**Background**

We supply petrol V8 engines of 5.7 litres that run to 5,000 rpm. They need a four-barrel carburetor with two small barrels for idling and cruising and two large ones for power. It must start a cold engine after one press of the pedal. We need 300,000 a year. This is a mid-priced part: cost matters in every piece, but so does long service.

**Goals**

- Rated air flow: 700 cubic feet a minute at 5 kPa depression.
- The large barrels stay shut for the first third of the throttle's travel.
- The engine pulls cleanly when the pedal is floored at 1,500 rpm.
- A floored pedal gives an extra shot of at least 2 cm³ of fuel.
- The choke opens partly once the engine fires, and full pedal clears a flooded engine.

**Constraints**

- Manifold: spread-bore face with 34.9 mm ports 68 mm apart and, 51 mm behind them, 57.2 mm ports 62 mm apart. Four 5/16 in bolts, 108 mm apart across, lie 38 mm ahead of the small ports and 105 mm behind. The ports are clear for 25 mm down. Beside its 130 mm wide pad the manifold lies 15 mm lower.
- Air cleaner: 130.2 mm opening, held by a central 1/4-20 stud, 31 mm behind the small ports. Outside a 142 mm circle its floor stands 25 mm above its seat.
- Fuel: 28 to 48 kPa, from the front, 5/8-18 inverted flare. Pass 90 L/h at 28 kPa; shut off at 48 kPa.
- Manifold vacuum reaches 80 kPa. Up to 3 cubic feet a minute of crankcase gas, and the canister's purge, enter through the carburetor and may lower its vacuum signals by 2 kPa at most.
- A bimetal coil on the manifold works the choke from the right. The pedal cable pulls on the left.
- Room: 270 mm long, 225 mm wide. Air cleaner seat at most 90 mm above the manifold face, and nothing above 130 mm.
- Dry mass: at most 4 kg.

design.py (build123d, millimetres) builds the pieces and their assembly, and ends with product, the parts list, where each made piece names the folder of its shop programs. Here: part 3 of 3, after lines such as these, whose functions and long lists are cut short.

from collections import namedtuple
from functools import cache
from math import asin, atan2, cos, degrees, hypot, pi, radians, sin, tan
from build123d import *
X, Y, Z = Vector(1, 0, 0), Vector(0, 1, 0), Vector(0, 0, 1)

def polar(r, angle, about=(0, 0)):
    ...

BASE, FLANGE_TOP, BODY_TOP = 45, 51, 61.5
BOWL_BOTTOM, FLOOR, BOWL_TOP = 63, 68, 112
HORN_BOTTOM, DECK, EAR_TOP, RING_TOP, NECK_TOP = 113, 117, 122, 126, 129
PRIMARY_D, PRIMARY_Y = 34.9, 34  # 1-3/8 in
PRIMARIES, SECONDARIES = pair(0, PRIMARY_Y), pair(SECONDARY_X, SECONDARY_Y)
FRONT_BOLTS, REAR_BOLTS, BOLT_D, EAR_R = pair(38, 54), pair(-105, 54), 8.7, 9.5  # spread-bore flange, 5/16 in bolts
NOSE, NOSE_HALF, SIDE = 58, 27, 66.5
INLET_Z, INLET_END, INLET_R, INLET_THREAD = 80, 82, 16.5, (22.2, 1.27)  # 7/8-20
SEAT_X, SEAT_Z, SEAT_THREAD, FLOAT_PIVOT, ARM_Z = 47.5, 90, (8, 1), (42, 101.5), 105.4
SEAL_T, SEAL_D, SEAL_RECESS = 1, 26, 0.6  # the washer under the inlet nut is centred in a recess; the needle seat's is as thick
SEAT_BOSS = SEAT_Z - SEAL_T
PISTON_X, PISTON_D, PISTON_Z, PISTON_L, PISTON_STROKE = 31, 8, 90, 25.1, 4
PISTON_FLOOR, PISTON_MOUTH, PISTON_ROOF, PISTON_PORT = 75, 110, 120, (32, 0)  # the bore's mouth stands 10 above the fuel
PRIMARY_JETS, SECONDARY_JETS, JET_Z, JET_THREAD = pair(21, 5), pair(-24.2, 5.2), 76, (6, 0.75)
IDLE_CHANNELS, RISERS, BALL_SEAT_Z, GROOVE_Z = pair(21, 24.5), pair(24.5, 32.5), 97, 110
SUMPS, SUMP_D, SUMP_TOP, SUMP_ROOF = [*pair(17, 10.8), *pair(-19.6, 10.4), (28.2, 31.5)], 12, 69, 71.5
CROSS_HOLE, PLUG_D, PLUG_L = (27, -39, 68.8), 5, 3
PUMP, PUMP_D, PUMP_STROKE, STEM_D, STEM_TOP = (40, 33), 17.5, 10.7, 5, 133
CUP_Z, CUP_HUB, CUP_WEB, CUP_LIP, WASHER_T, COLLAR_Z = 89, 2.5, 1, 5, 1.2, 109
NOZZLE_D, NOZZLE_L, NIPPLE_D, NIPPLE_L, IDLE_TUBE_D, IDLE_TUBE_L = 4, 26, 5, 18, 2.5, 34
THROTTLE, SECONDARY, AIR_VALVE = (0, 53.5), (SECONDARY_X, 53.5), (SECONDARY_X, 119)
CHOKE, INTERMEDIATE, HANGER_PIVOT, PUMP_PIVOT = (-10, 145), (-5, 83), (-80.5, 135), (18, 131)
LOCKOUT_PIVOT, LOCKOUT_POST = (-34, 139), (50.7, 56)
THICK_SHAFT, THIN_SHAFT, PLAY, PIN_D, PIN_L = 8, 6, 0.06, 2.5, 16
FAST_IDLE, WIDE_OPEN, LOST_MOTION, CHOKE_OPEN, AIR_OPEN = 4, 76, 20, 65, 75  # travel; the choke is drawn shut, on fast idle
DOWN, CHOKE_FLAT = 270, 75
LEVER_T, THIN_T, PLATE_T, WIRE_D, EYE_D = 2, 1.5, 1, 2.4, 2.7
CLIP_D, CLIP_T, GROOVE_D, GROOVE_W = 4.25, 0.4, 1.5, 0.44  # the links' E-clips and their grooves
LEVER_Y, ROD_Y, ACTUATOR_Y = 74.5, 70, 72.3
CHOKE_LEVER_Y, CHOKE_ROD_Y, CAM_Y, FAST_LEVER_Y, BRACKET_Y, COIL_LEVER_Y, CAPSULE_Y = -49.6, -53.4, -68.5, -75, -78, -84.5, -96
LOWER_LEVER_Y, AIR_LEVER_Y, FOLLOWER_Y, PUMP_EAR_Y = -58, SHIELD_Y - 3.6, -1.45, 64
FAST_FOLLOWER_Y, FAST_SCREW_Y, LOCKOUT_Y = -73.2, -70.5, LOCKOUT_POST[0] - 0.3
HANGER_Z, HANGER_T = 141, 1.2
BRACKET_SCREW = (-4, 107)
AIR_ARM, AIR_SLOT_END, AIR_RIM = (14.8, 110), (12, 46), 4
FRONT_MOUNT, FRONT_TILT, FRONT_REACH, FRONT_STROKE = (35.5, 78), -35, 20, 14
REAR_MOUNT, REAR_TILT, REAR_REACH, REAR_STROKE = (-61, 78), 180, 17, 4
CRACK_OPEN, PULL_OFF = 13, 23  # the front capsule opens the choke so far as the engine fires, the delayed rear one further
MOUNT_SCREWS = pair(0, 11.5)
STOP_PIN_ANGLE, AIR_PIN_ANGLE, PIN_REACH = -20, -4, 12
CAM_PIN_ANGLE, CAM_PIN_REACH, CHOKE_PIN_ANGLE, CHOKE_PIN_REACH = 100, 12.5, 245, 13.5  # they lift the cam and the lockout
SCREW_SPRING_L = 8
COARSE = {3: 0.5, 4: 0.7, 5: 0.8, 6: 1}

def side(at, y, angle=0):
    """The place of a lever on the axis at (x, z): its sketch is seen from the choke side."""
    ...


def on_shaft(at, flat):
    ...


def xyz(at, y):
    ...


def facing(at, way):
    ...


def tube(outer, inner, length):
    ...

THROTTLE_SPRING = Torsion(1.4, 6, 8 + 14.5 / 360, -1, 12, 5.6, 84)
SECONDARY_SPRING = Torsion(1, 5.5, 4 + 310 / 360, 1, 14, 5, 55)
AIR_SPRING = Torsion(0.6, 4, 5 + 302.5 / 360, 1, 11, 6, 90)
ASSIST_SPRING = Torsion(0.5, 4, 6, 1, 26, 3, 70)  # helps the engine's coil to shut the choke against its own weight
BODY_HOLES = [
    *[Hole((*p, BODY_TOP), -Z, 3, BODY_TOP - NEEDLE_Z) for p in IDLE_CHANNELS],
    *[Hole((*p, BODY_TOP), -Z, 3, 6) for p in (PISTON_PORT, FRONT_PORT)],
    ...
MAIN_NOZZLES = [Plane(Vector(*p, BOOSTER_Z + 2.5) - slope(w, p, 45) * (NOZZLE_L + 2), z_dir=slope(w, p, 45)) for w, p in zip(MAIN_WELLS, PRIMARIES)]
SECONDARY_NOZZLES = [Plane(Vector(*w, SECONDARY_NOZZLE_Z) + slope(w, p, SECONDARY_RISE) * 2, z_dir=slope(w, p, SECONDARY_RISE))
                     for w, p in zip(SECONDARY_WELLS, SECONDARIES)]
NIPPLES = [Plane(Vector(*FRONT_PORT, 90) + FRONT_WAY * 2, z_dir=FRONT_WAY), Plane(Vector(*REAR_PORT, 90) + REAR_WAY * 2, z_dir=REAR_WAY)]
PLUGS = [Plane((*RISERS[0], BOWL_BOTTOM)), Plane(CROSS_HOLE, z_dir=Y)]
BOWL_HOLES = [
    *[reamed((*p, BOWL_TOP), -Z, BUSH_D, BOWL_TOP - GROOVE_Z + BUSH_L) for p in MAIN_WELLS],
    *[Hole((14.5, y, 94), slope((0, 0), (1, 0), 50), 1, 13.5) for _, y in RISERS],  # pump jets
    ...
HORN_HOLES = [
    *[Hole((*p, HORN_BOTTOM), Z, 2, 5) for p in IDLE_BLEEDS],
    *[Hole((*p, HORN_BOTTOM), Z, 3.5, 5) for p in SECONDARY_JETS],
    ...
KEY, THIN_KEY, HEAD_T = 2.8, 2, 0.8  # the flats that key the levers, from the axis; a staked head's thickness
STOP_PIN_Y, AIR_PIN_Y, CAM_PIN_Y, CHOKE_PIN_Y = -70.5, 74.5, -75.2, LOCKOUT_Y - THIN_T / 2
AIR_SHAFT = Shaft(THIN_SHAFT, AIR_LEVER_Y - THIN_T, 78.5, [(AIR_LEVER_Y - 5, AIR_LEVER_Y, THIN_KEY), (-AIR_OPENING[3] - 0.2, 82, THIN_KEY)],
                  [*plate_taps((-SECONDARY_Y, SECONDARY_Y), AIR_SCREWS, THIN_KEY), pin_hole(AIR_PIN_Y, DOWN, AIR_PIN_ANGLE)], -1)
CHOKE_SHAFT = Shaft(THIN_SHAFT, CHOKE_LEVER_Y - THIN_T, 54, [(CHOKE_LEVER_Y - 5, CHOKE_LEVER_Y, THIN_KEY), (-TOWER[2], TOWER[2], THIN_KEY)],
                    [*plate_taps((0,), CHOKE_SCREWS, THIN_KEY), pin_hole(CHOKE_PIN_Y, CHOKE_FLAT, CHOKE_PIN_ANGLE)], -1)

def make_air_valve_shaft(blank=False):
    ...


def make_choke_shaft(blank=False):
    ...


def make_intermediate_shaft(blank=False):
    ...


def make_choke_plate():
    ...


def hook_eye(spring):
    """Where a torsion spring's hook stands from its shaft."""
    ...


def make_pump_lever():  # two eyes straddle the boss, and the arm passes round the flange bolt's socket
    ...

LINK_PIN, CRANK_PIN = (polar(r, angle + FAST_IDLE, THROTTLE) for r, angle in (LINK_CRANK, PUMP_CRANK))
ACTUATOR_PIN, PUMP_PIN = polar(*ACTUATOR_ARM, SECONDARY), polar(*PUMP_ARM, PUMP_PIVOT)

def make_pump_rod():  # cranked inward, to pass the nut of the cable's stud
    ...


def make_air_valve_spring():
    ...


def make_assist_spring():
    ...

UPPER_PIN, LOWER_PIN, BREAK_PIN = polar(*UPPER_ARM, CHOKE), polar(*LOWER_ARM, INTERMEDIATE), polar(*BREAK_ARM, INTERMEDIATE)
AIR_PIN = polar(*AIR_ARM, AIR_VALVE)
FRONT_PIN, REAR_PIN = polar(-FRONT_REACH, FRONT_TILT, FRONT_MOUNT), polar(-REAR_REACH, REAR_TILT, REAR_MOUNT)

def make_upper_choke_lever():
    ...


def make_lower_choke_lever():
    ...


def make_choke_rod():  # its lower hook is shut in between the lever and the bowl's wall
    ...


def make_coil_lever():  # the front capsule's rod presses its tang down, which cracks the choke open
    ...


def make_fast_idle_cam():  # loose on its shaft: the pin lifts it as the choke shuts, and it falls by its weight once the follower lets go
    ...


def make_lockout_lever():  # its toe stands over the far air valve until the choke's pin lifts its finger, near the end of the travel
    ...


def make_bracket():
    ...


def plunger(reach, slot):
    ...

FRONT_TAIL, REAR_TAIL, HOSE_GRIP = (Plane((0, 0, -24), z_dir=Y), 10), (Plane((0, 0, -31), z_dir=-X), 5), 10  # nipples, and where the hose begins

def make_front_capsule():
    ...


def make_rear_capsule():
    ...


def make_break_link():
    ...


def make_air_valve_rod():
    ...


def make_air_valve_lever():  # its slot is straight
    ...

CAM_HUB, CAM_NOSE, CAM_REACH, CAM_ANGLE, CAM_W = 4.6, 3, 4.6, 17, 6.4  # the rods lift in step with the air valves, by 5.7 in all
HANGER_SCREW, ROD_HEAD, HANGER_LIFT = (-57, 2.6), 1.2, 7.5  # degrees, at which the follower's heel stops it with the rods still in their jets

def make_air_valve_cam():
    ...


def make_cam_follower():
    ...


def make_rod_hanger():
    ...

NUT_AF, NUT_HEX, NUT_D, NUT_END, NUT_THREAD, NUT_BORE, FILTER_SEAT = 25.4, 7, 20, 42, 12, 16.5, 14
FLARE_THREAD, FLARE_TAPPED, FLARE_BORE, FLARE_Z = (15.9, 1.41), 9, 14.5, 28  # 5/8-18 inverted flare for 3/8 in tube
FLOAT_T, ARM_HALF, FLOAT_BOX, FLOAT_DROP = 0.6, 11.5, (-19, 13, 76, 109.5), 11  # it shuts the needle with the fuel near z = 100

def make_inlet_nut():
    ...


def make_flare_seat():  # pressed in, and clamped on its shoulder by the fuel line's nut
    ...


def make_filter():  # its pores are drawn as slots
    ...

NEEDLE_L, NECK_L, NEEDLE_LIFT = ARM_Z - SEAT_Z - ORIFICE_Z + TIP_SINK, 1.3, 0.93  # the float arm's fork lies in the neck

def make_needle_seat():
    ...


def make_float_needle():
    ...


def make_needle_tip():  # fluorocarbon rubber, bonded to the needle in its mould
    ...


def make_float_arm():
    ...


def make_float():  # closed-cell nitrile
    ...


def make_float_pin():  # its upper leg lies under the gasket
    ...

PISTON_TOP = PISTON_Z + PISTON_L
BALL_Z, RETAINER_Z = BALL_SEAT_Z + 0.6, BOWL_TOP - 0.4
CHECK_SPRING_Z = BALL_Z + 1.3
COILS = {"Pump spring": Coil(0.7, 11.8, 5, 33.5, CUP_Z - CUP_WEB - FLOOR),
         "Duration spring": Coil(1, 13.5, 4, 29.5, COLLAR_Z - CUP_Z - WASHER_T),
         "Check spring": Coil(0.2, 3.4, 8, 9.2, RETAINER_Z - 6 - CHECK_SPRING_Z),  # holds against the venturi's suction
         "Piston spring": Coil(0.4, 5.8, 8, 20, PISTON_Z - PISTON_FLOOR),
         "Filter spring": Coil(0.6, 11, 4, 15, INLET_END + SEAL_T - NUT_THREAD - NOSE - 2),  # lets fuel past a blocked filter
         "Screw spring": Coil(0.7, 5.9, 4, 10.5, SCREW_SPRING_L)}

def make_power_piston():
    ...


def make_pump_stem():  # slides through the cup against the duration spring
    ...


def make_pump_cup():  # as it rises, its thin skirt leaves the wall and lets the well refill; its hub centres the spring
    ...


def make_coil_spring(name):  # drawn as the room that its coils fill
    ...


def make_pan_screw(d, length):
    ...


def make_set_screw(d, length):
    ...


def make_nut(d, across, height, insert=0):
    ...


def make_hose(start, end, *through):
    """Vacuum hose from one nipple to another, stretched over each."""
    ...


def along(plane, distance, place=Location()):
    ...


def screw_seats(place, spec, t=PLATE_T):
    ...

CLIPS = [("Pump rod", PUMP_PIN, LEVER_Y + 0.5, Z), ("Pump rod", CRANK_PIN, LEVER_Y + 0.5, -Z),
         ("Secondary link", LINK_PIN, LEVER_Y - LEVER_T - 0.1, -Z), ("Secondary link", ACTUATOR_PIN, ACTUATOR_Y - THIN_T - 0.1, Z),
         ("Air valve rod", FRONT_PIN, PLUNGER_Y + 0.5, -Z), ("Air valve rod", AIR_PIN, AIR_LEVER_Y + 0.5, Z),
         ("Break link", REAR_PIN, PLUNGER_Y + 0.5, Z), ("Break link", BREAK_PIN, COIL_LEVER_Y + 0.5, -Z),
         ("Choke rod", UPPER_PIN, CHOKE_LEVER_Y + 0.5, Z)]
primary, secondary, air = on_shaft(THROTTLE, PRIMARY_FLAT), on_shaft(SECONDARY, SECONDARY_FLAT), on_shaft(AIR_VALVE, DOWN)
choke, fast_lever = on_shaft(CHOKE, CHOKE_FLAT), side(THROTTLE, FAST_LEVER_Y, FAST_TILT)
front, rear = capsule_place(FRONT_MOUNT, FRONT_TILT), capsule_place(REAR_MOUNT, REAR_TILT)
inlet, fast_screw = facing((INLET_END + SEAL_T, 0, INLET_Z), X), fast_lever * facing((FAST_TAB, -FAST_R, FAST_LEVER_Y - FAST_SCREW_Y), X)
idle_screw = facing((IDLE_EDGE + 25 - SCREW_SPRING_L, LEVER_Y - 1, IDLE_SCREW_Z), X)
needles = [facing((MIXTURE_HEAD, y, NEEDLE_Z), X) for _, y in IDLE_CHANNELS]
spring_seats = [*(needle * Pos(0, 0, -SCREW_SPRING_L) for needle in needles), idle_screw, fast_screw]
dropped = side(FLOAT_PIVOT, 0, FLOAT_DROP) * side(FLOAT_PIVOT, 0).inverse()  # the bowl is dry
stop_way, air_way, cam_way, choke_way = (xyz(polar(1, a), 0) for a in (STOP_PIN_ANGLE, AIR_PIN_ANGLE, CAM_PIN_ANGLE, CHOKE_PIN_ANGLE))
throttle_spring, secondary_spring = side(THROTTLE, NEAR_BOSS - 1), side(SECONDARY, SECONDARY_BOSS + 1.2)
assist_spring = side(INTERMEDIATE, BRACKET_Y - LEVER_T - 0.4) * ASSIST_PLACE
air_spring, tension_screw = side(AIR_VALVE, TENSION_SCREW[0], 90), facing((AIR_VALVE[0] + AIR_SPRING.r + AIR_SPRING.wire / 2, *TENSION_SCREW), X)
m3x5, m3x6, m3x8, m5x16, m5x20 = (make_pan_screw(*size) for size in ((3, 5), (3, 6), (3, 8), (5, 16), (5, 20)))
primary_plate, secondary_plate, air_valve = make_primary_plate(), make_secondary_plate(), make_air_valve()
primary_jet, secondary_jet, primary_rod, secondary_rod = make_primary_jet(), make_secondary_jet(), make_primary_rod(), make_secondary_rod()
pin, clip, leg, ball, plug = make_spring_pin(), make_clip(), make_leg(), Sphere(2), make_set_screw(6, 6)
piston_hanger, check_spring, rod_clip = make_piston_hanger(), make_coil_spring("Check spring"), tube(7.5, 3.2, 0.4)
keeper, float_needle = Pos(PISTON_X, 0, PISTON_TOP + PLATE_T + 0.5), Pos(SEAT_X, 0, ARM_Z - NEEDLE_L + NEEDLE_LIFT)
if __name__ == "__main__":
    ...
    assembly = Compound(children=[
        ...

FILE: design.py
        facing(xyz(AIR_VALVE, AIR_PIN_Y) + air_way * (PIN_REACH - PIN_L), air_way) * pin,  # Pin-2
        side(HANGER_PIVOT, PIN_L / 2 + 1.5) * pin,  # Pin-3
        side(PUMP_PIVOT, (LEVER_Y + PUMP_EAR_Y - LEVER_T + PIN_L) / 2) * pin,  # Pin-4
        facing(xyz(INTERMEDIATE, CAM_PIN_Y) + cam_way * (CAM_PIN_REACH - PIN_L), cam_way) * pin,  # Pin-5
        facing(xyz(CHOKE, CHOKE_PIN_Y) + choke_way * (CHOKE_PIN_REACH - PIN_L), choke_way) * pin,  # Pin-6
        side(LOCKOUT_PIVOT, (sum(LOCKOUT_POST) + PIN_L) / 2) * pin,  # Pin-7
        inlet * make_inlet_nut(),  # Inlet nut-1
        inlet * Pos(0, 0, -SEAL_T) * tube(SEAL_D, 22.4, SEAL_T),  # Nut gasket-1
        inlet * Pos(0, 0, FLARE_Z) * make_flare_seat(),  # Flare seat-1
        inlet * Pos(0, 0, -NUT_THREAD) * make_filter(),  # Filter-1
        facing((NOSE + 2, 0, INLET_Z), X) * make_coil_spring("Filter spring"),  # Filter spring-1
        Pos(SEAT_X, 0, SEAT_BOSS) * tube(11.4, 8.2, SEAL_T),  # Seat gasket-1
        Pos(SEAT_X, 0, SEAT_Z) * make_needle_seat(),  # Needle seat-1
        float_needle * make_float_needle(),  # Float needle-1
        float_needle * make_needle_tip(),  # Needle tip-1
        dropped * Pos(0, 0, ARM_Z) * make_float_arm(),  # Float arm-1
        dropped * make_float(),  # Float-1
        Pos() * make_float_pin(),  # Float pin-1
        Pos(PISTON_X, 0, PISTON_FLOOR) * make_coil_spring("Piston spring"),  # Piston spring-1
        Pos(PISTON_X, 0, PISTON_Z) * make_power_piston(),  # Power piston-1
        *[p * piston_hanger for p in (Pos(PISTON_X, 0, PISTON_TOP), keeper)],  # Piston hanger
        Pos(PISTON_X, 0, PISTON_TOP + PLATE_T) * tube(7, 3.2, 0.5),  # Hanger washer-1
        *[Pos(*p, PISTON_TOP + PLATE_T) * primary_rod for p in PRIMARY_JETS],  # Primary rod
        *[Pos(*p, BALL_Z) * ball for p in RISERS],  # Check ball
        *[Pos(*p, CHECK_SPRING_Z) * check_spring for p in RISERS],  # Check spring
        *[Pos(*p, RETAINER_Z) * plug for p in RISERS],  # Ball retainer
        Pos(*PUMP, FLOOR) * make_coil_spring("Pump spring"),  # Pump spring-1
        Pos(*PUMP, CUP_Z) * make_pump_cup(),  # Pump cup-1
        Pos(*PUMP, CUP_Z) * tube(15, 5.3, WASHER_T),  # Cup washer-1
        Pos(*PUMP, CUP_Z + WASHER_T) * make_coil_spring("Duration spring"),  # Duration spring-1
        Pos(*PUMP) * make_pump_stem(),  # Pump stem-1
        Pos(*PUMP, CUP_Z - CUP_HUB - 0.4) * tube(10, STEM_D, 0.4),  # Stem clip-1
        side(PUMP_PIVOT, LEVER_Y) * make_pump_lever(),  # Pump lever-1
        Pos() * make_pump_rod(),  # Pump rod-1
        air * make_air_valve_shaft(),  # Air valve shaft-1
        *[Pos(0, y, AIR_VALVE[1] - THIN_KEY - PLATE_T) * air_valve for _, y in SECONDARIES],  # Air valve
        side(AIR_VALVE, CAM_W / 2) * make_air_valve_cam(),  # Air valve cam-1
        side(AIR_VALVE, AIR_LEVER_Y) * make_air_valve_lever(),  # Air valve lever-1
        air_spring * make_air_valve_spring(),  # Air valve spring-1
        tension_screw * Pos(0, 0, 10) * make_set_screw(4, 10),  # Tension screw-1
        side(LOCKOUT_PIVOT, LOCKOUT_Y) * make_lockout_lever(),  # Lockout lever-1
        side((0, 0), FOLLOWER_Y) * make_cam_follower(),  # Cam follower-1
        Pos(0, 0, HANGER_Z) * make_rod_hanger(),  # Rod hanger-1
        Pos(*HANGER_SCREW, HANGER_Z - THIN_T) * Rot(180, 0, 0) * make_nut(3, 5.5, 2.4, 1.6),  # Hanger nut-1
        *[Pos(*p, HANGER_Z + HANGER_T) * secondary_rod for p in SECONDARY_JETS],  # Secondary rod
        *[Pos(*p, HANGER_Z - 1.8) * rod_clip for p in SECONDARY_JETS],  # Rod clip
        choke * make_choke_shaft(),  # Choke shaft-1
        choke * Pos(0, 0, THIN_KEY) * make_choke_plate(),  # Choke plate-1
        *[p * m3x6 for p in screw_seats(air, AIR_SHAFT) + screw_seats(choke, CHOKE_SHAFT)],  # Valve screw
        *[p * m3x8 for p in (Pos(*HANGER_SCREW, HANGER_Z + HANGER_T), keeper * Pos(0, 0, PLATE_T))],  # Hanger screw
        side(CHOKE, CHOKE_LEVER_Y) * make_upper_choke_lever(),  # Upper choke lever-1
        Pos() * make_choke_rod(),  # Choke rod-1
        side(INTERMEDIATE, LOWER_LEVER_Y) * make_lower_choke_lever(),  # Lower choke lever-1
        on_shaft(INTERMEDIATE, CHOKE_FLAT) * make_intermediate_shaft(),  # Intermediate shaft-1
        side(INTERMEDIATE, CAM_Y) * make_fast_idle_cam(),  # Fast idle cam-1
        assist_spring * make_assist_spring(),  # Assist spring-1
        side(INTERMEDIATE, COIL_LEVER_Y) * make_coil_lever(),  # Coil lever-1
        side((0, 0), BRACKET_Y) * make_bracket(),  # Bracket-1
        side(BRACKET_SCREW, BRACKET_Y - LEVER_T) * make_pan_screw(5, 12),  # Bracket screw-1
        front * make_front_capsule(),  # Front capsule-1
        front * plunger(FRONT_REACH, 0),  # Front plunger-1
        rear * make_rear_capsule(),  # Rear capsule-1
        rear * plunger(REAR_REACH, 8),  # Rear plunger-1
        *[place * Pos(v, 0, LEVER_T) * m3x6 for place in (front, rear) for _, v in MOUNT_SCREWS],  # Capsule screw
        Pos() * make_air_valve_rod(),  # Air valve rod-1
        Pos() * make_break_link(),  # Break link-1
        *[side(at, y, 90 - 90 * way.Z) * clip for _, at, y, way in CLIPS],  # Clip
        Pos() * make_hose(along(NIPPLES[0], NIPPLE_L - HOSE_GRIP), along(*FRONT_TAIL, front)),  # Front hose-1
        Pos() * make_hose(along(NIPPLES[1], NIPPLE_L - HOSE_GRIP), along(*REAR_TAIL, rear), (-85, -86, 107)),  # Rear hose-1
        *[Pos(*p) * leg for p in FRONT_BOLTS + REAR_BOLTS],  # Service leg
    ])

    def made(material, finish, *names, **words):
        return {name: {"folder": name.lower().replace(" ", "_"), "material": material, "finish": finish, **words} for name in names}

    def copies(name, *numbers):
        return [f"{name}-{k}" for k in numbers]

    def one(*names):
        return [f"{name}-1" for name in names]

    def female(holes):
        return [{"male": False, "d": h.tap, "pitch": h.pitch, "from": h.at, "to": Vector(h.at) + h.along * h.tap_depth} for h in holes if h.tap]

    def male(thread, z0, z1):
        return [{"male": True, "d": thread[0], "pitch": thread[1], "from": (0, 0, z0), "to": (0, 0, z1)}]

    def hinge(name, on, at, y, axis=-Y, **words):
        return {"name": name, "type": "hinge", "on": on, "moves": name, "at": xyz(at, y), "axis": axis, **words}

    def slide(name, at, axis, low, high, **words):
        return {"name": name, "type": "slide", "on": "frame", "moves": name, "at": at, "axis": axis, "range": [low, high], **words}

    def setting(name, on, place, turn, holds_by, **words):
        return {"name": name, "type": "screw", "on": on, "moves": name, "at": place.position, "axis": up(place), "pitch": COARSE[4], "range": turn,
                "holds_by": holds_by, **words}

    def put(names, way, travel=30, **words):
        return {"put": [names] if isinstance(names, str) else names, "from": way, "travel": travel, **words}

    def coil(name, place, to, on="frame", k=1):
        return {"copy": f"{name}-{k}", "from": [on, place], "to": [to, Vector(place) + Z * COILS[name].fitted]}

    def clips(rod):
        return [f"Clip-{k}" for k, (name, *_) in enumerate(CLIPS, 1) if name == rod]

    def clip_on(k):
        """A clip is pushed into its groove from the side."""
        return put(f"Clip-{k}", CLIPS[k - 1][3], 20)

    def wound(name, spring, place, to):
        hook = hook_eye(spring) - Z * spring.way * (spring.turns * 1.1 * spring.wire + spring.hook)
        return {"copy": f"{name}-1", "from": ["frame", (place * Pos(-spring.leg, -spring.r)).position], "to": [to, (place * Pos(hook)).position]}

    def up(place):
        return Plane(place).z_dir

    capsule_threads = [{"male": False, "d": 3, "pitch": 0.5, "from": (v, 0, 0), "to": (v, 0, -4.6)} for _, v in MOUNT_SCREWS]
    front_unit = f"vacuum actuator, plastic, {FRONT_STROKE} mm stroke, seats at 20 kPa, with damping restriction"

    rear_unit = f"vacuum actuator, steel, delayed, {REAR_STROKE} mm stroke"
    choke_open = {"choke": CHOKE_OPEN}
    # The secondaries have no separate accelerating ports and no baffle
    product = {
        "name": "Four-barrel carburetor", "yearly": 300000, "part_of": "V8 petrol engine",

        "pieces": {
            **made("aluminium A380", "aluminium", "Throttle body", threads=female(BODY_HOLES)),
            **made("zinc", "zinc", "Float bowl", threads=female(BOWL_HOLES)),
            **made("zinc", "zinc", "Air horn", threads=female(HORN_HOLES)),
            # Fuel-proof fibre; no fuel stands on either gasket
            **made("card", "dark grey card", "Body gasket", "Horn gasket"),
            **made("steel C45", "zinc steel", "Primary shaft", "Secondary shaft", "Air valve shaft", "Choke shaft", set=True),
            **made("cold-heading steel C10C", "zinc steel", "Intermediate shaft", set=True),
            **made("steel DC01", "zinc steel", "Primary plate", "Secondary plate", "Air valve", "Choke plate", "Actuating lever",
                   "Secondary lever", "Air valve lever", "Upper choke lever", "Lower choke lever", "Piston hanger", "Lockout lever"),
            **made("steel DC01", "blackened steel", "Coil lever"),
            **made("structural steel S355", "zinc steel", "Throttle lever", "Bracket", "Cam follower", "Rod hanger",
                   "Fast idle follower"),  # S355MC strip
            **made("structural steel S355", "blackened steel", "Fast idle lever", "Pump lever"),  # S355MC strip
            **made("steel C45", "zinc steel", "Secondary link", "Pump rod", "Choke rod", "Air valve rod", "Break link"),  # hard-drawn
            **made("cold-heading steel C10C", "zinc steel", "Float pin", "Pump stem"),
            **made("cold-heading steel C10C", "zinc steel", "Mixture needle", threads=male((4, 0.7), -6, -21)),
            **made("free-cutting steel 11SMnPb30", "zinc steel", "Inlet nut", threads=male(INLET_THREAD, -3, -NUT_THREAD)),
            **made("free-cutting steel 11SMnPb30", "blackened steel", "PCV nipple"),
            **made("mild steel S235", "zinc steel", "Vent tube", "Purge tube", "Vacuum nipple"),
            **made("brass C360", "brass", "Primary jet", "Secondary jet", threads=male(JET_THREAD, -1.5, -5.5)),
            **made("brass C360", "brass", "Needle seat", threads=male(SEAT_THREAD, -1.5, -6.5)),
            **made("brass C360", "brass", "Float needle", "Power piston", "Flare seat", "Idle bush"),
            **made("brass C260", "brass", "Nozzle", "Secondary nozzle", "Idle tube", "Float arm", "Primary rod", "Secondary rod"),
            **made("spring steel", "steel", "Throttle spring", "Secondary spring", "Air valve spring", "Assist spring", "Screw spring"),
            **made("stainless steel 304", "stainless steel", "Pump spring", "Duration spring", "Check spring", "Piston spring", "Filter spring"),
            **made("acetal (POM)", "#e8e4d8 plastic", "Fast idle cam", "Air valve cam"),
            **made("acetal (POM)", "black plastic", "Limiter cap"),
            **made("rubber NBR", "black rubber", "Pump cup"),
            **made("rubber FKM", "black rubber", "Needle tip"),
            **made("foam", "black plastic", "Float"),  # hard closed-cell nitrile, which bears petrol
            **{name: {"bought": f"ISO7045 {size} with locking patch"} for name, size in (
                ("Body screw", "M5x20"), ("Horn screw", "M5x16"), ("Front screw", "M5x25"), ("Bracket screw", "M5x12"), ("Lever screw", "M4x8"),
                ("Plate screw", "M3x5"), ("Valve screw", "M3x6"), ("Hanger screw", "M3x8"), ("Capsule screw", "M3x6"))},
            "Idle speed screw": {"bought": "ISO7045 M4x25"}, "Fast idle screw": {"bought": "ISO7045 M4x16"},
            "Fast idle nut": {"bought": "ISO4032 M4"},
            "Hanger nut": {"bought": "ISO10511 M3"},
            "Ball retainer": {"bought": "ISO4026 M6x6 with locking patch"}, "Check ball": {"bought": "BALL 4"},
            "Tension screw": {"bought": "ISO4026 M4x10 with locking patch"},
            **{name: {"bought": f"brass cup plug {d} x {PLUG_L}", "material": "brass C260", "finish": "brass", "grams": grams}
               for name, d, grams in (("Sump plug", SUMP_D, 1.3), ("Passage plug", PLUG_D, 0.2))},
            "Lever washer": {"bought": "ISO7089 M4"}, "Hanger washer": {"bought": "ISO7089 M3"},
            "Cup washer": {"bought": "large washer 5.3 x 15 x 1.2, ISO 7093", "material": "stainless steel 304", "finish": "steel", "grams": 1.5},
            "Pin": {"bought": "slotted spring pin 2.5 x 16, ISO 8752", "material": "spring steel", "finish": "steel", "grams": 0.4},
            **{name: {"bought": f"push-on retaining clip for {d} mm rod", "material": "stainless spring steel 301", "finish": "steel", "grams": 0.1}
               for name, d in (("Rod clip", 3.2), ("Stem clip", STEM_D))},
            "Clip": {"bought": f"E-clip for {GROOVE_D} mm groove, DIN 6799", "material": "stainless spring steel 301", "finish": "steel", "grams": 0.03},
            "Nut gasket": {"bought": "nylon sealing washer 22.4 x 26 x 1", "material": "PA6", "finish": "black plastic", "grams": 0.2},
            "Seat gasket": {"bought": "copper sealing washer 8.2 x 11.4 x 1", "material": "copper", "finish": "copper", "grams": 0.4},
            "Filter": {"bought": "pleated paper inlet filter, 5/8 x 1 in", "material": "card", "finish": "tan card", "grams": 2},
            "Front capsule": {"bought": front_unit, "material": "PA6", "finish": "#e8e4d8 plastic", "grams": 22, "threads": capsule_threads},
            "Front plunger": {"bought": front_unit, "material": "steel DC01", "finish": "zinc steel", "grams": 5},
            "Rear capsule": {"bought": rear_unit, "material": "steel DC01", "finish": "zinc steel", "grams": 45, "threads": capsule_threads},
            "Rear plunger": {"bought": rear_unit, "material": "steel DC01", "finish": "zinc steel", "grams": 6},
            **{name: {"bought": "NBR vacuum hose 4 x 8", "material": "rubber NBR", "finish": "black rubber", "grams": 3, "flexible": True}
               for name in ("Front hose", "Rear hose")},
            "Service leg": {"bought": "push-in carburetor service leg, 5/16 in", "material": "PA6", "finish": "grey plastic", "grams": 10},
        },
        "bodies": {
            "frame": one("Throttle body"),
            "throttle": one("Primary shaft", "Throttle lever", "Fast idle lever", "Fast idle nut", "Lever washer", "Lever screw")
            + copies("Primary plate", 1, 2) + copies("Plate screw", 1, 2, 3, 4),
            "near mixture": one("Mixture needle", "Limiter cap"), "far mixture": ["Mixture needle-2", "Limiter cap-2"],
            "idle speed": one("Idle speed screw"), "fast idle": one("Fast idle screw"),
            "pickup": one("Actuating lever"), "link": one("Secondary link") + clips("Secondary link"),
            "secondary": one("Secondary shaft", "Secondary lever", "Pin") + copies("Secondary plate", 1, 2) + copies("Plate screw", 5, 6, 7, 8),
            "pump rod": one("Pump rod") + clips("Pump rod"), "pump lever": one("Pump lever"),
            "pump": one("Pump stem", "Stem clip"), "cup": one("Pump cup", "Cup washer"),
            "choke": one("Intermediate shaft", "Lower choke lever", "Coil lever") + ["Pin-5"],
            "cam": one("Fast idle cam"), "follower": one("Fast idle follower"), "lockout": one("Lockout lever"),
            "choke rod": one("Choke rod") + clips("Choke rod"),
            "choke plate": one("Choke shaft", "Choke plate", "Upper choke lever") + copies("Valve screw", 5, 6) + ["Pin-6"],
            "break link": one("Break link") + clips("Break link"), "vacuum break": one("Rear plunger"),
            "dashpot": one("Front plunger"), "dashpot rod": one("Air valve rod") + clips("Air valve rod"),
            "air valve": one("Air valve shaft", "Air valve cam", "Air valve lever") + copies("Air valve", 1, 2)
            + copies("Valve screw", 1, 2, 3, 4) + ["Pin-2"],
            "hanger": one("Cam follower", "Rod hanger", "Hanger screw", "Hanger nut"),
            "near rod": ["Secondary rod-1", "Rod clip-1"], "far rod": ["Secondary rod-2", "Rod clip-2"],
            "float": one("Float arm", "Float"), "needle": one("Float needle", "Needle tip"),
            "near check": ["Check ball-1"], "far check": ["Check ball-2"],
            "power piston": one("Power piston", "Hanger washer") + copies("Piston hanger", 1, 2) + copies("Primary rod", 1, 2) + ["Hanger screw-2"],
        },
        "joins": [
            *[[a, b, "press"] for b, pressed in (
                ("Throttle body-1", one("PCV nipple", "Purge tube") + copies("Service leg", 1, 2, 3, 4)),
                ("Float bowl-1", copies("Vacuum nipple", 1, 2) + copies("Nozzle", 1, 2) + copies("Secondary nozzle", 1, 2)
                 + copies("Idle bush", 1, 2) + copies("Sump plug", 1, 2, 3, 4, 5) + copies("Passage plug", 1, 2)),
                ("Idle bush-1", ["Idle tube-1"]), ("Idle bush-2", ["Idle tube-2"]),
                ("Air horn-1", ["Vent tube-1", *copies("Pin", 3, 4, 7)]), ("Inlet nut-1", ["Flare seat-1"]),
                ("Secondary shaft-1", ["Pin-1"]), ("Air valve shaft-1", ["Pin-2"]), ("Intermediate shaft-1", ["Pin-5"]), ("Choke shaft-1", ["Pin-6"]),
                ("Mixture needle-1", ["Limiter cap-1"]), ("Mixture needle-2", ["Limiter cap-2"]),
                ("Front hose-1", ["Vacuum nipple-1", "Front capsule-1"]), ("Rear hose-1", ["Vacuum nipple-2", "Rear capsule-1"])) for a in pressed],
            *[[*one(a, b), "stake"] for a, b in (
                ("Primary shaft", "Throttle lever"), ("Secondary shaft", "Secondary lever"), ("Air valve shaft", "Air valve lever"),
                ("Choke shaft", "Upper choke lever"), ("Intermediate shaft", "Coil lever"))],
            *[[f"Clip-{k}", f"{rod}-1", "clamp"] for k, (rod, *_) in enumerate(CLIPS, 1)],
            *[[f"Rod clip-{k}", f"Secondary rod-{k}", "clamp"] for k in (1, 2)], ["Stem clip-1", "Pump stem-1", "clamp"],
            ["Fast idle nut-1", "Fast idle lever-1", "weld"],
            ["Float-1", "Float arm-1", "overmould"], ["Needle tip-1", "Float needle-1", "overmould"],
        ],
        "joints": [
            # The load is the bimetal coil on the engine's manifold, which shuts the choke when cold and opens it when hot
            hinge("choke", "frame", INTERMEDIATE, -SIDE + 1.5, Y, range=[0, CHOKE_OPEN], holds_by="load"),
            hinge("choke rod", "choke", LOWER_PIN, LOWER_LEVER_Y - THIN_T / 2, range=[0, CHOKE_OPEN]),
            hinge("choke plate", "frame", CHOKE, 0, Y, range=[0, CHOKE_OPEN + 2]),
            hinge("cam", "frame", INTERMEDIATE, CAM_Y - 2, Y, range=[0, CHOKE_OPEN]),
            hinge("follower", "frame", THROTTLE, FAST_FOLLOWER_Y - THIN_T / 2, range=[-12, WIDE_OPEN + 8]),
            hinge("lockout", "frame", LOCKOUT_PIVOT, CHOKE_PIN_Y, range=[0, 20]),
            hinge("break link", "choke", BREAK_PIN, COIL_LEVER_Y - 1, range=[0, 85]),
            # Vacuum draws the plunger in against its own spring, and the end of its slot pulls the choke open so far
            slide("vacuum break", xyz(REAR_MOUNT, CAPSULE_Y), -up(rear), 0, REAR_STROKE, after={"choke": PULL_OFF}, holds_by="load"),
            # Only the idle end waits for the choke: opened wide on a shut choke, the throttle pushes it 25 degrees open
            hinge("throttle", "frame", THROTTLE, 0, range=[-FAST_IDLE, WIDE_OPEN], after=choke_open),
            # The limiter caps give these ranges; without its cap a needle seats 3.4 turns further in
            setting("near mixture", "frame", needles[0], [-215, 37], one("Screw spring", "Mixture needle")),
            setting("far mixture", "frame", needles[1], [-37, 217], ["Screw spring-2", "Mixture needle-2"]),
            # Three turns are used of each speed screw; with its spring slack it can be turned right out
            setting("idle speed", "frame", idle_screw, [-720, 360], ["Screw spring-3", "Idle speed screw-1"]),
            setting("fast idle", "throttle", fast_screw, [-720, 360], ["Screw spring-4", "Fast idle screw-1"], after={**choke_open, "throttle": 10}),
            hinge("link", "throttle", LINK_PIN, LEVER_Y - 1, range=[-60, 5]),
            hinge("pickup", "frame", SECONDARY, ACTUATOR_Y - THIN_T / 2, range=[-1, 93]),
            hinge("secondary", "frame", SECONDARY, 0, range=[0, 73]),
            hinge("pump rod", "throttle", CRANK_PIN, LEVER_Y - 1, range=[-85, 5]),
            hinge("pump lever", "frame", PUMP_PIVOT, LEVER_Y - 1, range=[-30, 2]),
            slide("pump", (*PUMP, DECK), Z, -11, 1),
            # The load is the fuel under the cup: the stem runs ahead, and the duration spring drives the cup after it
            slide("cup", (*PUMP, CUP_Z - 1), Z, 0, PUMP_STROKE, on="pump", after={**choke_open, "throttle": WIDE_OPEN}, holds_by="load"),
            # Vacuum draws the plunger in against its own spring; its rod holds the air valves shut and presses the choke open so far
            slide("dashpot", xyz(FRONT_MOUNT, CAPSULE_Y), -up(front), 0, FRONT_STROKE, after={"choke": CRACK_OPEN}, holds_by="load"),
            hinge("dashpot rod", "dashpot", FRONT_PIN, CAPSULE_Y, range=[-3, 6]),
            hinge("air valve", "frame", AIR_VALVE, 0, range=[0, AIR_OPEN], after=choke_open),
            hinge("hanger", "frame", HANGER_PIVOT, FOLLOWER_Y - THIN_T / 2, range=[0, HANGER_LIFT]),
            *[slide(name, (*p, HORN_BOTTOM), Z, 0, 7.5) for name, p in zip(("near rod", "far rod"), SECONDARY_JETS)],
            hinge("float", "frame", FLOAT_PIVOT, 0, range=[-FLOAT_DROP, 0], holds_by="load"),  # the fuel lifts it
            slide("needle", (SEAT_X, 0, SEAT_Z + 7), Z, -NEEDLE_LIFT, 0),
            # The pump's fuel lifts each ball against its spring; no stop ends the lift before the spring is solid
            *[slide(name, (*p, BALL_SEAT_Z + 2), Z, 0, 3, holds_by="load") for name, p in zip(("near check", "far check"), RISERS)],
            slide("power piston", (PISTON_X, 0, PISTON_Z + 8), Z, -PISTON_STROKE, 0),
        ],
        "loops": [
            {"between": ["choke rod", "choke plate"], "at": xyz(UPPER_PIN, CHOKE_LEVER_Y - THIN_T / 2), "axis": Y},
            {"between": ["vacuum break", "break link"], "at": xyz(REAR_PIN, CAPSULE_Y), "axis": Y, "type": "slot", "along": X},
            {"between": ["air valve", "dashpot rod"], "at": xyz(AIR_PIN, AIR_LEVER_Y - THIN_T / 2), "axis": Y, "type": "slot",
             "along": (xyz(polar(*AIR_SLOT_END), 0) - xyz(polar(*AIR_ARM), 0)).normalized()},
            {"between": ["link", "pickup"], "at": xyz(ACTUATOR_PIN, ACTUATOR_Y - THIN_T / 2), "axis": Y},
            {"between": ["pump rod", "pump lever"], "at": xyz(PUMP_PIN, LEVER_Y - 1), "axis": Y},
        ],
        "followers": [{"joint": joint, "between": between, "toward": toward} for joint, between, toward in (
            ("secondary", one("Secondary lever", "Secondary link"), -1), ("pump", one("Pump stem", "Pump lever"), 1),
            ("hanger", one("Cam follower", "Air valve cam"), -1), ("near rod", ["Secondary rod-1", "Rod hanger-1"], -1),
            ("far rod", ["Secondary rod-2", "Rod hanger-1"], -1), ("cam", ["Fast idle cam-1", "Pin-5"], 1),
            ("follower", one("Fast idle follower", "Fast idle screw"), 1), ("lockout", ["Lockout lever-1", "Pin-6"], -1))]
        + [{"joint": "needle", "between": one("Float needle", "Float arm"), "pushed": True}],
        "stops": [{"joint": joint, "at": at, "between": between} for joint, at, between in (
            ("throttle", -FAST_IDLE, one("Throttle lever", "Idle speed screw")), ("throttle", WIDE_OPEN, one("Throttle lever", "Throttle body")),
            ("choke", 0, one("Break link", "Rear plunger")), ("choke", CHOKE_OPEN, one("Lower choke lever", "Float bowl")),
            ("air valve", 0, ["Pin-2", "Air horn-1"]), ("air valve", AIR_OPEN, one("Air valve lever", "Air horn")),
            ("float", 0, one("Float", "Float bowl")), ("lockout", 0, one("Lockout lever", "Choke shaft")),
            ("hanger", HANGER_LIFT, one("Cam follower", "Air horn")),
            ("needle", -NEEDLE_LIFT, one("Needle tip", "Needle seat")), ("secondary", 0, ["Pin-1", "Throttle body-1"]),
            ("cup", 0, one("Pump cup", "Stem clip")),
            ("power piston", 0, ["Hanger screw-2", "Air horn-1"]), ("power piston", -PISTON_STROKE, one("Power piston", "Float bowl")))],
        "springs": [
            coil("Pump spring", (*PUMP, FLOOR), "cup"), coil("Duration spring", (*PUMP, CUP_Z + WASHER_T), "pump", "cup"),
            *[coil("Check spring", (*p, CHECK_SPRING_Z), "frame", name, k) for k, name, p in zip((1, 2), ("near check", "far check"), RISERS)],
            *[{"copy": f"Screw spring-{k}", "from": [on, place.position], "to": [to, (place * Pos(0, 0, SCREW_SPRING_L)).position]}
              for k, place, on, to in zip((1, 2, 3, 4), spring_seats, ("frame", "frame", "frame", "throttle"),
                                          ("near mixture", "far mixture", "idle speed", "fast idle"))],
            coil("Piston spring", (PISTON_X, 0, PISTON_FLOOR), "power piston"),
            wound("Throttle spring", THROTTLE_SPRING, throttle_spring, "throttle"),
            wound("Secondary spring", SECONDARY_SPRING, secondary_spring, "secondary"),
            wound("Air valve spring", AIR_SPRING, air_spring, "air valve"),
            wound("Assist spring", ASSIST_SPRING, assist_spring, "choke"),
        ],
        "order": [
            {"put": one("Throttle body")},
            put(one("PCV nipple", "Purge tube") + copies("Screw spring", 1, 2), X), put(copies("Mixture needle", 1, 2), X, 40),
            put(copies("Limiter cap", 1, 2), X),
            {"group": "primary", "steps": [{"put": one("Primary shaft")}, put("Throttle lever-1", Y), put("Pump rod-1", -Y), clip_on(2)]},
            put("@primary", Y, 170), put(copies("Primary plate", 1, 2), -Z), put(copies("Plate screw", 1, 2, 3, 4), up(primary)),
            put("Throttle spring-1", -Y), put("Fast idle follower-1", -Y),
            {"group": "fast idle lever", "steps": [{"put": one("Fast idle lever")}, put("Fast idle nut-1", -up(fast_screw)),
                                                   put("Screw spring-4", up(fast_screw)), put("Fast idle screw-1", up(fast_screw))]},
            put("@fast idle lever", -Y), put("Lever washer-1", -Y), put("Lever screw-1", -Y),
            put("Secondary spring-1", Y),
            {"group": "secondary", "steps": [{"put": one("Secondary shaft")}, put("Secondary lever-1", Y), put("Actuating lever-1", -Y, 160)]},
            put("@secondary", Y, 170), put("Pin-1", -stop_way), put(copies("Secondary plate", 1, 2), -Z),
            put(copies("Plate screw", 5, 6, 7, 8), up(secondary)), put("Body gasket-1", Z),
            {"group": "bowl", "steps": [
                {"put": one("Float bowl")},
                *[put(f"Nozzle-{k}", p.z_dir, 80) for k, p in enumerate(MAIN_NOZZLES, 1)],
                *[put(f"Secondary nozzle-{k}", p.z_dir, 80) for k, p in enumerate(SECONDARY_NOZZLES, 1)],
                *[put(f"Vacuum nipple-{k}", p.z_dir) for k, p in enumerate(NIPPLES, 1)], put(copies("Sump plug", 1, 2, 3, 4, 5), -Z),
                *[put(f"Passage plug-{k}", -p.z_dir) for k, p in enumerate(PLUGS, 1)],
                put(copies("Idle bush", 1, 2), Z), put(copies("Idle tube", 1, 2), Z, 45)]},
            put("@bowl", Z, 60), put(copies("Body screw", 1, 2), -Z), put("Screw spring-3", X), put("Idle speed screw-1", X, 35),
            put("Filter spring-1", X), put(one("Filter", "Nut gasket"), X),
            {"group": "inlet", "steps": [{"put": one("Inlet nut")}, put("Flare seat-1", X)]}, put("@inlet", X, 45),
            put(copies("Primary jet", 1, 2) + copies("Secondary jet", 1, 2) + copies("Check ball", 1, 2), Z, 50),
            put(one("Seat gasket", "Piston spring", "Pump spring"), Z, 50),

            put(copies("Check spring", 1, 2), Z), put(copies("Ball retainer", 1, 2) + one("Needle seat"), Z),
            # The float is moulded round its arm and the tip on its needle, not slid on
            {"group": "float", "steps": [{"put": one("Float arm")}, put("Float-1", -Plane(dropped).x_dir), put("Float pin-1", -Y, 40),
                                         put("Float needle-1", Plane(dropped).x_dir), put("Needle tip-1", -Z)]}, put("@float", Z, 45),

            {"group": "piston", "steps": [{"put": one("Power piston")}, put("Piston hanger-1", Z),
                                          put(copies("Primary rod", 1, 2) + one("Hanger washer"), Z, 45), put("Piston hanger-2", Z),
                                          put("Hanger screw-2", Z)]}, put("@piston", Z, 50),
            {"group": "pump", "steps": [{"put": one("Pump stem")},
                                        *[put(name, -Z) for name in one("Duration spring", "Cup washer", "Pump cup", "Stem clip")]]},
            put("@pump", Z, 40),
            put("Horn gasket-1", Z, 60),
            {"group": "horn", "steps": [
                {"put": one("Air horn")}, put("Air valve cam-1", Z),
                {"group": "air shaft", "steps": [{"put": one("Air valve shaft")}, put("Air valve lever-1", -Y)]}, put("@air shaft", -Y, 170),
                put("Air valve spring-1", Y), put("Pin-2", air_way), put("Tension screw-1", X),
                put(copies("Air valve", 1, 2), -Z), put(copies("Valve screw", 1, 2, 3, 4), -Z),
                {"group": "choke shaft", "steps": [{"put": one("Choke shaft")}, put("Upper choke lever-1", -Y)]}, put("@choke shaft", -Y, 130),
                put("Choke plate-1", Z), put(copies("Valve screw", 5, 6), up(choke)), put("Vent tube-1", Z),
                put("Pin-6", -choke_way), put("Lockout lever-1", Z), put("Pin-7", Y),
                {"put": one("Choke rod"), "turn": {"at": (0, CHOKE_LEVER_Y + 1.5, DECK), "axis": X, "angle": 7},
                 "path": [(0, -0.7, 6), (-16.6, -2.1, 17.5), (0, 0, 30)]},
                clip_on(9), put("Lower choke lever-1", -Y)]},
            put("@horn", Z, 60), put(copies("Horn screw", 1, 2, 3, 4, 5, 6) + one("Front screw"), Z, 45),
            # On the bench the capsules' screws are free for the driver, and the shaft stands on an anvil to be staked
            {"group": "choke unit", "steps": [
                {"put": one("Bracket")},
                put(one("Front capsule", "Front plunger"), -up(front)), put(one("Rear capsule", "Rear plunger"), -up(rear)),
                put(copies("Capsule screw", 1, 2), up(front)), put(copies("Capsule screw", 3, 4), up(rear)),
                put("Intermediate shaft-1", Y), put("Assist spring-1", -Y), put("Coil lever-1", -Y), put("Pin-5", cam_way),
                put("Fast idle cam-1", Y)]},
            put("@choke unit", -Y, 40), put("Bracket screw-1", -Y),
            put("Break link-1", -Y), clip_on(7), clip_on(8),
            {"put": one("Front hose", "Rear hose"), "in_place": "threaded"},  # bent by hand and pushed on their nipples
            {"group": "hanger", "steps": [{"put": one("Cam follower")}, put("Rod hanger-1", Z),
                                          put(copies("Secondary rod", 1, 2) + one("Hanger screw"), Z, 90),
                                          put(copies("Rod clip", 1, 2) + one("Hanger nut"), -Z, 90)]},
            put("@hanger", Z, 90), put("Pin-3", Y),
            put("Pump lever-1", Y, 50, turn={"at": xyz(PUMP_PIN, LEVER_Y), "axis": -Y, "angle": 30}), put("Pin-4", Y), clip_on(1),
            put("Secondary link-1", Y), clip_on(3), clip_on(4),
            put("Air valve rod-1", -Y), clip_on(5), clip_on(6),
            put(copies("Service leg", 1, 2, 3, 4), -Z),
        ],
        "show": [
            {"move": {"choke": CRACK_OPEN, "dashpot": FRONT_STROKE, "power piston": -PISTON_STROKE, "float": -10}, "seconds": 0.6},
            {"move": {"choke": PULL_OFF, "vacuum break": REAR_STROKE}, "seconds": 0.5},
            {"move": {"choke": CHOKE_OPEN}, "seconds": 0.8},
            {"move": {"throttle": WIDE_OPEN, "dashpot": 0, "vacuum break": 0, "power piston": 0}, "seconds": 1.3},
            {"move": {"air valve": AIR_OPEN, "dashpot": 0, "float": -4}, "seconds": 1},
            {"move": {"air valve": 0, "dashpot": 0, "throttle": 0, "float": -10}, "seconds": 1.2},
            {"move": {"choke": 0, "float": 0}, "seconds": 0.8},
        ],
        "spec": {
            "size": [240, 200, 163], "grams": 3550, "mates": [["Inlet nut-1", "5/8-18"], ["Air horn-1", "1/4-20"]],
            "work": [{"drive": "throttle", "by": "foot", "out": "secondary", "travel": 70},
                     {"drive": "throttle", "by": "foot", "out": "pump", "travel": PUMP_STROKE}],
            "loads": [{"in": "Inlet nut-1", "bar": 0.48}, {"joint": "throttle", "newtons": 60}],
            "flows": [
                {"of": "petrol", "bar": 0.48, "in": (INLET_END + NUT_END - 1, 0, INLET_Z), "out": (SEAT_X, 10, 94), "open": {"float": 0},
                 "shut": {"float": -FLOAT_DROP}, "bore": 1},
                {"of": "air", "bar": 0.05, "in": (0, PRIMARY_Y, 130), "out": (10, PRIMARY_Y, BASE + 1),
                 "open": {"choke": CHOKE_OPEN, "throttle": WIDE_OPEN}, "bore": 8},
            ],
        },
    }
